**Kick-off: coil former for a 5 W transformer**

Our transformer customers wind small switch-mode transformers for chargers and control boards. They need a bare coil former with eight solder pins. They add the wire, tape, cores and clips. We plan 2,000,000 a year and aim for 10 euro cents each ex works, pins included.

**It must fit**
- An E 13/7/4 core pair (IEC 61246): centre leg 3.4 to 3.7 mm square, outer legs at least 8.9 mm apart, window at least 9.0 mm long. The pair is up to 13.1 mm wide and 13.0 mm long.
- The customers' spring clips, one pushed on from each end: 13.2 mm inside span, 3.5 mm strip, 5 mm wide end tabs. The tabs catch 4.1 mm from the mid-plane.
- A 1.6 mm board with 1.0 mm holes at 3.81 mm pitch, in two rows of four, 10.16 mm apart. Pins show at least 1.5 mm below the board.

**Targets**
- No more than 16 × 18 mm on the board and 13 mm above it.
- At least 10 mm² of winding room, for 150 turns of 0.14 mm and 10 turns of 0.5 mm wire.
- Up to 250 V between primary and secondary, with at least 8 mm of air between their pins. The secondary gives 1 A.
- Wire ends are wrapped twice round a terminal above the board and dip-soldered. The pins must stay tight afterwards.
- Each pin withstands a 5 N pull. The former survives a 50 N thumb press on its middle when it is pushed into the board.
- Flammability UL 94 V-0 is a must. Insulation class F (155 °C) is the goal.
- Operators must be able to tell the two pin rows apart from above.

Winding is automatic, on a mandrel through the former. Process and suppliers are open.

**Design reasoning**

## What the core and the thumb ask for

The core fixes most of the inside. A 3.7 mm leg must pass through, and legs 8.9 mm apart must pass outside. Tube wall, winding and clearance share the 2.6 mm between them on each side.

The copper takes π/4 × (150 × 0.14² + 10 × 0.5²) = 4.3 mm². Round wire, enamel and tape need well over twice that, so 10 mm² is a real minimum.

Two load cases matter:
- **Mounting:** 50 N on the tube, carried through the flanges and rails to the board.
- **Handling:** 5 N pulling on any pin.

## Lying down, with the pins under the core's ends

| Choice | Taken | Alternative | Why it loses |
|---|---|---|---|
| Winding axis | Level | Upright | 13.0 mm of core plus 1.0 mm for two turns of 0.5 mm wire is 14 mm, over the 13 mm limit |
| Wire terminals | The board pins themselves | L-shaped pins with separate posts | A bend in each of 16 million pins a year, against the price aim |
| Fixing the pins | Pressed in after moulding | Moulded in | Loading eight pins per cavity holds up every shot |
| Body resin | PBT, 30% glass, V-0 | Glass-filled PPS | Reaches class F, but costs far more and flashes easily in fine wire slots |

The resin is the hard choice. V-0 is a must and class F a goal, so the price aim decides for PBT. This grade bears 130 °C, and I carry that shortfall into the check. To reach class F, the body must change to a glass-filled V-0 PET rated for 155 °C. That resin wants thorough drying and a hotter mould, so its price, its filling of the slots and its strength at the neck have to be worked out and tried.

The former is a square tube between two flanges. A pin rail runs under each end of the core and a ledge over it. Each row of pins serves one winding. If both shared a row, neighbouring pins would be only 3.81 − 0.45 = 3.36 mm apart. A rib on one ledge tells the two rows apart.

## Sharing 2.6 mm between wall and wire

The bore is 3.9 mm square in the middle and opens to 4.0 mm at the ends. The largest leg keeps 0.1 mm a side at the tightest place. The square bore also takes the winding mandrel's torque on its flats.

The tube is 5.3 mm square outside, so its wall is about 0.65 to 0.7 mm. A thinner wall would shorten each turn: 0.1 mm less saves about 0.8 mm of a 26 mm mean turn, or 3%. I keep the thicker wall so that it fills more easily.

The flanges are 8.7 mm wide, 0.1 mm a side inside the closest outer legs, and about 0.7 mm thick. They stand 8.6 mm apart over their outer faces, which leaves 0.2 mm at each end of the shortest window. The core halves therefore meet each other before they touch the flanges.

Winding room is smallest at the sides, at about 1.68 × 7.2 mm less the root fillets, or 12.0 mm². The copper fills 36% of it.

## Getting the thumb's force past the neck

The force leaves the tube through a narrow neck at each flange, where it meets the rail. Three things widen this path:
- a 0.4 mm fillet round the tube's root;
- a 0.2 mm fillet from flange to rail top;
- a flange that runs on below the rail's top and slants out from 8.7 to 13 mm wide as it joins the rail.

The lower part of the flange also bounds the winding under the tube.

Four feet stand under the corner blocks, outside the pin rows, where the 18 mm limit leaves room. Each has about 0.55 mm² at its tip, so 50 N gives 50 / (4 × 0.55) = 23 MPa.

## Leading wire to the pins

The feet hold the bosses 1.6 mm off the board. Two turns of 0.5 mm wire take 1.0 mm of that and leave 0.6 mm for solder.

Three slots in each rail, about 2.1 mm wide just above their rounded mouths and narrowing to about 1.7 mm where their rounded roofs begin, lead wire between the bosses. At the flange their roofs rise toward the tube, so the wire climbs on a slope. Two tapered pegs on each rail guide it. The slots' lower edges on bosses and blocks are rounded for the wire.

## Letting the clip snap on

The seat between rail and ledge is 4.0 mm high. It takes the 3.7 mm core and the 3.5 mm clip strip. The 5 mm tabs overlap rail and ledge, so they can catch behind both.

Rail and ledge are 14.1 mm wide and the clip spans 13.2 mm, so each tab must spread 0.45 mm. Wedge-shaped reliefs narrow the entry to 11.8 mm and spread the tabs on a 24° ramp. They are 5.5 mm high, 0.25 mm more than the tab above and below. The ledge left over them is 0.5 mm thick.

A shallow ramp under each ledge leads the centre leg into the bore. Fine grooves in the rail tops give glue a key if a customer uses it.

## Pins that bite

The pin is 0.45 mm square wire with 0.05 mm corner radii, so it measures 0.595 mm over the corners. It goes into a 0.5 mm round hole. The corners bite and stop the pin turning while wire is wrapped round it, as a smooth round pin could. The pin has no crimp; if the grip proves too weak after soldering, it must get one.

The grip is about 4 corners × 0.21 × 2.3 mm = 1.9 mm². At an assumed 60 MPa and a friction of 0.2 that holds about 20 N.

Pins go in 2.4 mm and holes are 2.5 mm deep, which leaves 0.1 mm for shavings. Pushing the former into a board drives the pins toward the holes' floors, not out.

## Pieces and how they are made

| Piece | Count | Material | Process | What it asks of the shape |
|---|---|---|---|---|
| Body | 1 | PBT-GF30 V0, black | Injection moulding, two cavities | 0.5° draft; slots that widen downward; bore, seats, pegs, grooves and wedges open along the tube |
| Pin | 8 | Phosphor bronze, tinned | Drawn wire cut to length | One section throughout, no bend |

The mould halves open along the pins, and two slides draw along the tube. Two cavities mean 1,000,000 shots a year. At an estimated 6.5 s each, that is 1,800 press hours, which one press can give.

The pin wire is bought drawn and tin-plated. Steel wire would rust at its bare cut ends. Brass is cheaper but yields sooner when a pin is knocked.

## Order of assembly

1. Mould the body, trim the gates and inspect.
2. Lay it in a nest with the rails backed.
3. Press in all eight pins from below, to a depth stop.
4. Gauge pin length and pitch, then pack.

## Check against the brief

| Target | Verdict |
|---|---|
| Core fit | Met: 0.1 mm a side in the bore and beside the flanges, 0.2 mm from flange to core at each end of the window, about 0.1 mm lengthwise at the rail's fillet when the core rests level in the bore, less if it tilts |
| Clip fit | To be tested: 0.45 mm of catch a side when centred, less if the clip sits off centre; snap force unknown |
| Board fit | Met: 0.595 mm over corners in 1.0 mm holes; pins reach 3.4 mm below the feet, 1.8 mm past the board |
| 16 × 18 × 13 mm | Met: 14.1 × 16.1 × 11.7 mm above the board |
| Winding room 10 mm² | Met: 12.0 mm² at the tightest side. To be tested with triple-insulated wire: at about 0.7 mm thick, its ten turns take 7.0 of the 7.2 mm between the flanges |
| 8 mm between windings' pins | Met: 9.7 mm bare, about 9 mm with wire wrapped on |
| 250 V between windings | Missed for mains use: insulation path over the core not worked out |
| 1 A | Met: 1 / 0.2 mm² = 5 A/mm² in the pin, whose resistance of about 4 mΩ makes only milliwatts of heat |
| Two wraps above the board | Met with enamelled wire: 1.0 mm of wire in a 1.6 mm gap. To be tested with triple-insulated wire, which takes 1.4 mm |
| Pins tight after soldering | To be tested; heat may relax the grip |
| 5 N pull | To be tested; about 20 N estimated |
| 50 N thumb | Not shown: peak stress at the neck reaches the lower end of the resin's strength; to be changed as below, then tested |
| V-0 | V-0 grade; rating at the thinnest walls to be tested |
| Class F, 155 °C | Missed: 130 °C |
| Rows told apart | Met: rib on one ledge |
| 10 cents | Not costed: resin, wire, press time, pin pressing and tools have to be added up before release; served by PBT, straight pins and pressing after moulding |

Weak spots that stay open:
- **The neck:** if the feet slide freely on the board, I estimate about 110 MPa there, with peaks near 120 MPa, against a strength of 120 to 135 MPa. That leaves no sure margin, so the neck must get thicker or the feet move inward, and the stress be worked out again.
- **The weld line:** with a gate on each rail, the flows meet near the middle of the tube, under the thumb. Bending over the 15 mm between the feet gives only about 11 MPa there, but the weld's strength has to be tested.
- **Slender details:** pins, pegs and feet are meant for winding and mounting, not for a hand's full force sideways. What the pull of 0.5 mm wire does to pins and pegs has yet to be calculated.

**Isolation** I do not accept as it stands, since a charger's user could get a shock: safe mains isolation needs triple-insulated wire; the former alone does not give it. Our data sheet therefore has to make that wire a condition for the secondary of every mains transformer. Before release for mains use, the insulation path from the secondary's pins over the core to the primary has to be worked out. The model still has the PBT body, and it lacks a worked-out insulation path.

design.py (build123d, millimetres) builds the pieces and their assembly, and ends with product, the parts list, where each made piece names the folder of its shop programs. Its other words: bodies: what moves as one, the first standing still; joins: how the copies of a body hold; order: each copy with the way it comes from, and how far; part_of: the larger machine; yearly: how many are made in a year; spec: the ratings, loads, sizes and flows of such a product; tools: tool points with their payload.

FILE: design.py
"""Horizontal 8-pin coil former for an E 13/7/4 ferrite core."""
from math import radians, tan

from build123d import *


DRAFT = 0.5
LEAN = tan(radians(DRAFT))
EDGE_R = 0.1
WALL = 0.7

# Pins, for board holes of 1.0 on the 1.27 grid of IEC 60097
PIN, PITCH, ROW_SPAN, PINS_IN_ROW = 0.45, 3.81, 10.16, 4
PIN_R = 0.05  # corners of the drawn wire
PIN_GRIP = 2.4  # buried length
HOLE_D, HOLE_DEPTH, LEAD_IN = 0.5, 2.5, 0.1  # the pin is 0.095 larger over its corners

# Heights over the pin tips
BOARD_Z, BOSS_Z, AXIS_Z, LEDGE_Z = 3.4, 5.0, 10.75, 14.0

# Tube and flanges, for the E 13/7/4 core pair of IEC 61246: leg 3.7 square, window 8.9 x 9.0
BORE, MOUTH = 3.9, 4.0  # square, at the middle and at the ends
TUBE = 5.3
TUBE_R = 0.4
ROOT_R, SEAT_R = 0.4, 0.2  # fillets from flange to tube and rail, as the neck needs them, all round
FLANGE_W, FLANGE_SPAN, FLANGE_R = 8.7, 8.6, 0.4
FLANGE_Y = FLANGE_SPAN / 2
WINDING_Y = FLANGE_Y - WALL - LEAN * MOUTH / 2  # inner face of the flange, at the rail's top
MOUTH_Y = FLANGE_Y + SEAT_R
TOP_Z = AXIS_Z + FLANGE_W / 2
SKIRT_W, SKIRT_Z = 13, AXIS_Z - FLANGE_W / 2  # the flange below the rail's top

# Rails below and ledges above the backs of the core
WIDTH, INNER_Y, OUTER_Y, LEDGE_R = 14.1, 4.1, 7.1, 0.2
SEAT_Z, ROOF_Z = AXIS_Z - MOUTH / 2, AXIS_Z + MOUTH / 2
GROOVES, GROOVE_PITCH, GROOVE_W, GROOVE_DEPTH, GROOVE_ANGLE = 19, 0.6, 0.4, 0.07, 45
RAMP_W, RAMP_RISE = 4.6, 0.25
WEDGE_W, WEDGE_L, WEDGE_R = 1.15, 2.55, 0.3
WEDGE_H = 5.5  # room for the 5 wide ends of the core's spring clips
WEDGE_LOW_Z, WEDGE_HIGH_Z = AXIS_Z - WEDGE_H / 2, AXIS_Z + WEDGE_H / 2
MARK_D, MARK_H, MARK_X, MARK_Y = 1.6, 0.06, 4.5, 5.4
RIB_T, RIB_L, RIB_R = 0.8, 3.0, 0.2

# Wire slots, pegs, corner blocks and feet
SLOT_W, SLOT_Z, SLOT_ANGLE, SLOT_R = 2.2, 7.65, 7, 0.7
SLOT_RISES = (0.7, 0.35, 0.7)  # at the flange, the slots' roofs lead the wire up to the tube
BOSS_Y, BOSS_R = 6.4, 0.3
RECESS_W, LIP_Z = 7.4, 8.25  # the lip over the pegs thickens toward its root, so that it fills
PEG_D, PEG_L, PEG_Z, PEG_R, PEG_TAPER = 0.85, 1.15, 7.0, 0.3, 5
LENGTH, BLOCK_Z, BLOCK_R, BLOCK_INSET = 16.1, 7.2, 0.35, 0.05
FOOT_L, FOOT_INSET, FOOT_Z = 0.9, 0.1, BOSS_Z + BLOCK_R

PIN_LENGTH = BOSS_Z + PIN_GRIP
PIN_PLACES = GridLocations(PITCH, ROW_SPAN, PINS_IN_ROW, 2).locations
ON_BASE = (Align.CENTER, Align.MIN)


def across(y):
    """Sketch plane square to the tube; its normal points to +y."""
    return Plane((0, y, 0), x_dir=(-1, 0, 0), z_dir=(0, 1, 0))


def under(z):
    """Level sketch plane; its normal points down."""
    return Plane((0, 0, z), x_dir=(-1, 0, 0), z_dir=(0, 0, -1))


def drafted(plane, amount, angle=DRAFT):
    """The last sketch, extruded, with its sides drafted about the given neutral plane."""
    prisms = extrude(amount=amount, mode=Mode.PRIVATE).solids()
    return [p.draft(p.faces() - p.faces().filter_by(plane), plane, angle) for p in prisms]


def half_spool():
    """Half of the winding tube, with its flange."""
    with BuildPart() as spool:
        # Flange, with a rounded rim and a fillet to the rail's top
        with BuildSketch(Plane.XY.offset(SEAT_Z)), Locations((0, WINDING_Y)):
            Rectangle(FLANGE_W, 2 * WALL, align=ON_BASE)
        add(drafted(Plane.XY.offset(SEAT_Z), TOP_Z - SEAT_Z))
        with BuildSketch(Plane.YZ), Locations((FLANGE_Y, SEAT_Z)):
            RectangleRounded(LENGTH, TOP_Z, SEAT_R, align=Align.MIN)
        extrude(amount=FLANGE_W, both=True, mode=Mode.SUBTRACT)
        fillet(spool.edges().filter_by(Axis.Y).group_by(Axis.Z)[-1], FLANGE_R)
        fillet(spool.faces().sort_by(Axis.Y)[0].edges().sort_by(Axis.Z)[1:], EDGE_R)

        # Its skirt bounds the winding below the tube, and runs into the rail on a plain slant
        with BuildSketch(under(SEAT_Z)):
            Polygon((-FLANGE_W / 2, WINDING_Y), (FLANGE_W / 2, WINDING_Y),
                    (SKIRT_W / 2, FLANGE_Y), (-SKIRT_W / 2, FLANGE_Y), align=None)
        add(drafted(under(SEAT_Z), SEAT_Z - SKIRT_Z))

        # Tube, with a fillet all round its root
        with BuildSketch(across(0)) as tube:
            with Locations((0, AXIS_Z)):
                Trapezoid(TUBE * (1 + LEAN), TUBE, 90 - DRAFT)
            fillet(tube.vertices(), TUBE_R)
        extrude(amount=INNER_Y)
        fillet(spool.edges(Select.NEW), ROOT_R)
    return spool.part


def make_body():
    with BuildPart() as body:
        # Ledge with two ejector marks
        with BuildSketch(Plane.XY.offset(ROOF_Z)) as ledge, Locations((0, INNER_Y)):
            Rectangle(WIDTH, OUTER_Y - INNER_Y, align=ON_BASE)
            fillet(ledge.vertices().group_by(Axis.Y)[-1], LEDGE_R)
        add(drafted(Plane.XY.offset(ROOF_Z), LEDGE_Z - ROOF_Z))
        fillet(body.edges().group_by(Axis.Z)[-1], EDGE_R)
        with BuildSketch(Plane.XY.offset(LEDGE_Z)), Locations((-MARK_X, MARK_Y), (MARK_X, MARK_Y)):
            Circle(MARK_D / 2)
        extrude(amount=MARK_H)

        # Pin rail, stepped down along its outer side, and the spool that joins it to the ledge
        with BuildSketch(under(SEAT_Z)), Locations((0, INNER_Y)):
            Rectangle(WIDTH, BOSS_Y - INNER_Y, align=ON_BASE)
            Rectangle(WIDTH - 2 * BLOCK_INSET, LENGTH / 2 - INNER_Y, align=ON_BASE)
        add(drafted(under(SEAT_Z), SEAT_Z - BOSS_Z))
        with BuildSketch(across(OUTER_Y)), Locations((0, BLOCK_Z)):
            Rectangle(WIDTH, SEAT_Z - BLOCK_Z, align=ON_BASE)
        extrude(amount=LENGTH, mode=Mode.SUBTRACT)
        add(half_spool())

        # Three wire slots, with a seam beside the corner blocks, leave four bosses
        for y, width, radius in ((BOSS_Y, SLOT_W + 2 * BLOCK_INSET, BLOCK_R), (INNER_Y, SLOT_W, SLOT_R)):
            with BuildSketch(across(y)) as slots:
                with Locations((0, BOSS_Z)), GridLocations(PITCH, 0, PINS_IN_ROW - 1, 1):
                    Trapezoid(width, SLOT_Z - BOSS_Z, 90 - SLOT_ANGLE, align=ON_BASE)
                fillet(slots.vertices().group_by(Axis.Y)[-1], radius)
            extrude(amount=LENGTH, mode=Mode.SUBTRACT)
        for slot, rise in zip(slots.sketch.faces().sort_by(Axis.X), SLOT_RISES):
            inward = Vector(0, -WALL, rise)
            extrude(slot, amount=inward.length, dir=inward.normalized(), mode=Mode.SUBTRACT)

        # The inner two are set back under a lip
        with BuildSketch(under(SLOT_Z)), Locations((0, BOSS_Y)):
            Rectangle(RECESS_W, LENGTH, align=ON_BASE)
        add(drafted(under(SLOT_Z), SLOT_Z, -DRAFT), mode=Mode.SUBTRACT)
        with BuildSketch(Plane.YZ):
            Polygon((BOSS_Y, SLOT_Z), (OUTER_Y, SLOT_Z), (OUTER_Y, LIP_Z), align=None)
        extrude(amount=RECESS_W / 2, both=True, mode=Mode.SUBTRACT)

        # Rounded corner blocks, and rounded lower edges on blocks and bosses for the wire
        blocks = body.edges().filter_by_position(Axis.Y, OUTER_Y + EDGE_R, LENGTH)
        fillet(blocks - blocks.group_by(Axis.Z)[0], BLOCK_R)
        for span in ((BOSS_Y, LENGTH), (INNER_Y, BOSS_Y)):
            fillet(body.edges().filter_by(Axis.Y).group_by(Axis.Z)[0].filter_by_position(Axis.Y, *span), BOSS_R)

        # Pegs that guide the wire
        with BuildSketch(across(ROW_SPAN / 2)), Locations((0, PEG_Z)), GridLocations(PITCH, 0, 2, 1):
            Circle(PEG_D / 2)
        add(drafted(across(BOSS_Y), BOSS_Y + PEG_L - ROW_SPAN / 2, PEG_TAPER))
        fillet(body.edges(Select.LAST).group_by(Axis.Y)[-1], PEG_R)

        # Feet that stand on the board, rooted above the blocks' rounded edges
        with BuildSketch(under(FOOT_Z)) as feet:
            with Locations((WIDTH / 2 - FOOT_INSET, LENGTH / 2 - FOOT_INSET)):
                Rectangle(WALL, FOOT_L, align=Align.MAX)
            fillet(feet.vertices().group_by(Axis.X)[-1].sort_by(Axis.Y)[-1], BLOCK_R)
            mirror(about=Plane.YZ)
        add(drafted(under(FOOT_Z), FOOT_Z - BOARD_Z))

        # Bore, which opens toward its mouth
        flare = (MOUTH - BORE) / 2
        with Locations((0, MOUTH_Y / 2, AXIS_Z)):
            Wedge(BORE, MOUTH_Y, BORE, -flare, -flare, BORE + flare, BORE + flare, mode=Mode.SUBTRACT)

        # The core's seat opens outward, with a ramp above for the centre leg and ridges below
        with BuildSketch(across(MOUTH_Y)), Locations((0, AXIS_Z)):
            Rectangle(LENGTH, MOUTH)
        add(drafted(across(MOUTH_Y), OUTER_Y, -DRAFT), mode=Mode.SUBTRACT)
        with BuildSketch(Plane.YZ):
            Polygon((MOUTH_Y, ROOF_Z), (OUTER_Y, ROOF_Z), (OUTER_Y, ROOF_Z + RAMP_RISE), align=None)
        extrude(amount=RAMP_W / 2, both=True, mode=Mode.SUBTRACT)
        with BuildSketch(across(MOUTH_Y)), Locations((0, SEAT_Z)), GridLocations(GROOVE_PITCH, 0, GROOVES, 1):
            Trapezoid(GROOVE_W, GROOVE_DEPTH, GROOVE_ANGLE, rotation=180, align=ON_BASE)
        extrude(amount=OUTER_Y - MOUTH_Y, mode=Mode.SUBTRACT)

        # Wedges that spread a spring clip's ends until they snap behind rail and ledge
        with BuildSketch(Plane.XY.offset(WEDGE_LOW_Z)):
            with Locations((WIDTH / 2, OUTER_Y)):
                Polygon((0, 0), (-WEDGE_W, 0), (0, -WEDGE_L), align=None)
            mirror(about=Plane.YZ)
        extrude(amount=WEDGE_H, mode=Mode.SUBTRACT)
        noses = body.edges().filter_by(Axis.Z, tolerance=3 * DRAFT).filter_by_position(Axis.Y, BOSS_Y, LENGTH)
        fillet([e for e in noses if abs(abs(e.center().X) - (WIDTH / 2 - WEDGE_W)) < EDGE_R], WEDGE_R)

        mirror(about=Plane.XZ)
        with BuildPart() as rib:
            with BuildSketch(Plane.XY.offset(LEDGE_Z)), Locations((0, FLANGE_Y - WALL / 2)):
                Rectangle(RIB_T, RIB_L, align=ON_BASE)
            extrude(amount=TOP_Z - LEDGE_Z, taper=DRAFT)
            fillet(rib.edges() - rib.edges().group_by(Axis.Z)[0] - rib.faces().sort_by(Axis.Y)[0].edges(), RIB_R)

        # Blind round holes with a lead-in, into which the pins' corners bite
        with BuildSketch(Plane.XY.offset(BOSS_Z)), Locations(PIN_PLACES):
            Circle(HOLE_D / 2)
        extrude(amount=HOLE_DEPTH, mode=Mode.SUBTRACT)
        chamfer(body.edges(Select.LAST).group_by(Axis.Z)[0], LEAD_IN)
    return body.part


def make_pin():
    with BuildPart() as pin:
        # Drawn square wire, without a crimp on its buried end
        with BuildSketch():
            RectangleRounded(PIN, PIN, PIN_R)
        extrude(amount=PIN_LENGTH)
    return pin.part


if __name__ == "__main__":
    body, pin = make_body(), make_pin()
    assembly = Compound(children=[
        Location((0, 0, 0)) * body,  # Body-1
        *[place * pin for place in PIN_PLACES],  # Pin
    ])

PINS = [f"Pin-{n + 1}" for n in range(len(PIN_PLACES))]
product = {
    "name": "Horizontal coil former for an E 13/7/4 core",
    "yearly": 2000000,
    "pieces": {
        "Body": {"folder": "body", "material": "PBT-GF30 V0", "finish": "black plastic"},
        "Pin": {"folder": "pin", "material": "phosphor bronze", "finish": "tin"},
    },
    "bodies": {"former": ["Body-1", *PINS]},
    # The holes are drawn as moulded, before the pins' corners bite into them
    "joins": [[name, "Body-1", "press"] for name in PINS],
    "order": [{"put": ["Body-1"]}, {"put": PINS, "from": [0, 0, -1], "travel": 2 * PIN_GRIP}],
    # Bare, it stands on its pins; in use it is soldered into a board and sits on its feet
    "part_of": "switch-mode transformer on a circuit board",
    "spec": {
        "size": [WIDTH, LENGTH, TOP_Z],
        "mates": [["Body-1", "E 13/7/4 bobbin"], ["Body-1", "E 13/7/4 yoke seat"],
                  ["Pin-1", f"PCB pins {PITCH} x {ROW_SPAN}"]],
        "swap": {"pull": [0, 0, 1], "grip": "Body-1", "live": False, "tools": True},  # once unsoldered
        # The bare former has no rating. Assumed for a 5 W flyback wound on it: a primary insulated for 250 V
        # (150 turns of 0.14, 0.1 A) and a secondary that gives 1 A at 5 V (10 turns of 0.5)
        "volts": 250, "amps": 1, "watts": 5, "hz": 100000, "watts_lost": 0.4, "cooling": "AN",
        "loads": [
            {"on": "Pin-1", "newtons": 5, "way": [0, 0, -1], "at": list(PIN_PLACES[0].position)},  # pull on a pin
            {"on": "Body-1", "newtons": 50, "way": [0, 0, -1], "at": [0, 0, AXIS_Z + TUBE / 2]},  # thumb
        ],
    },
}
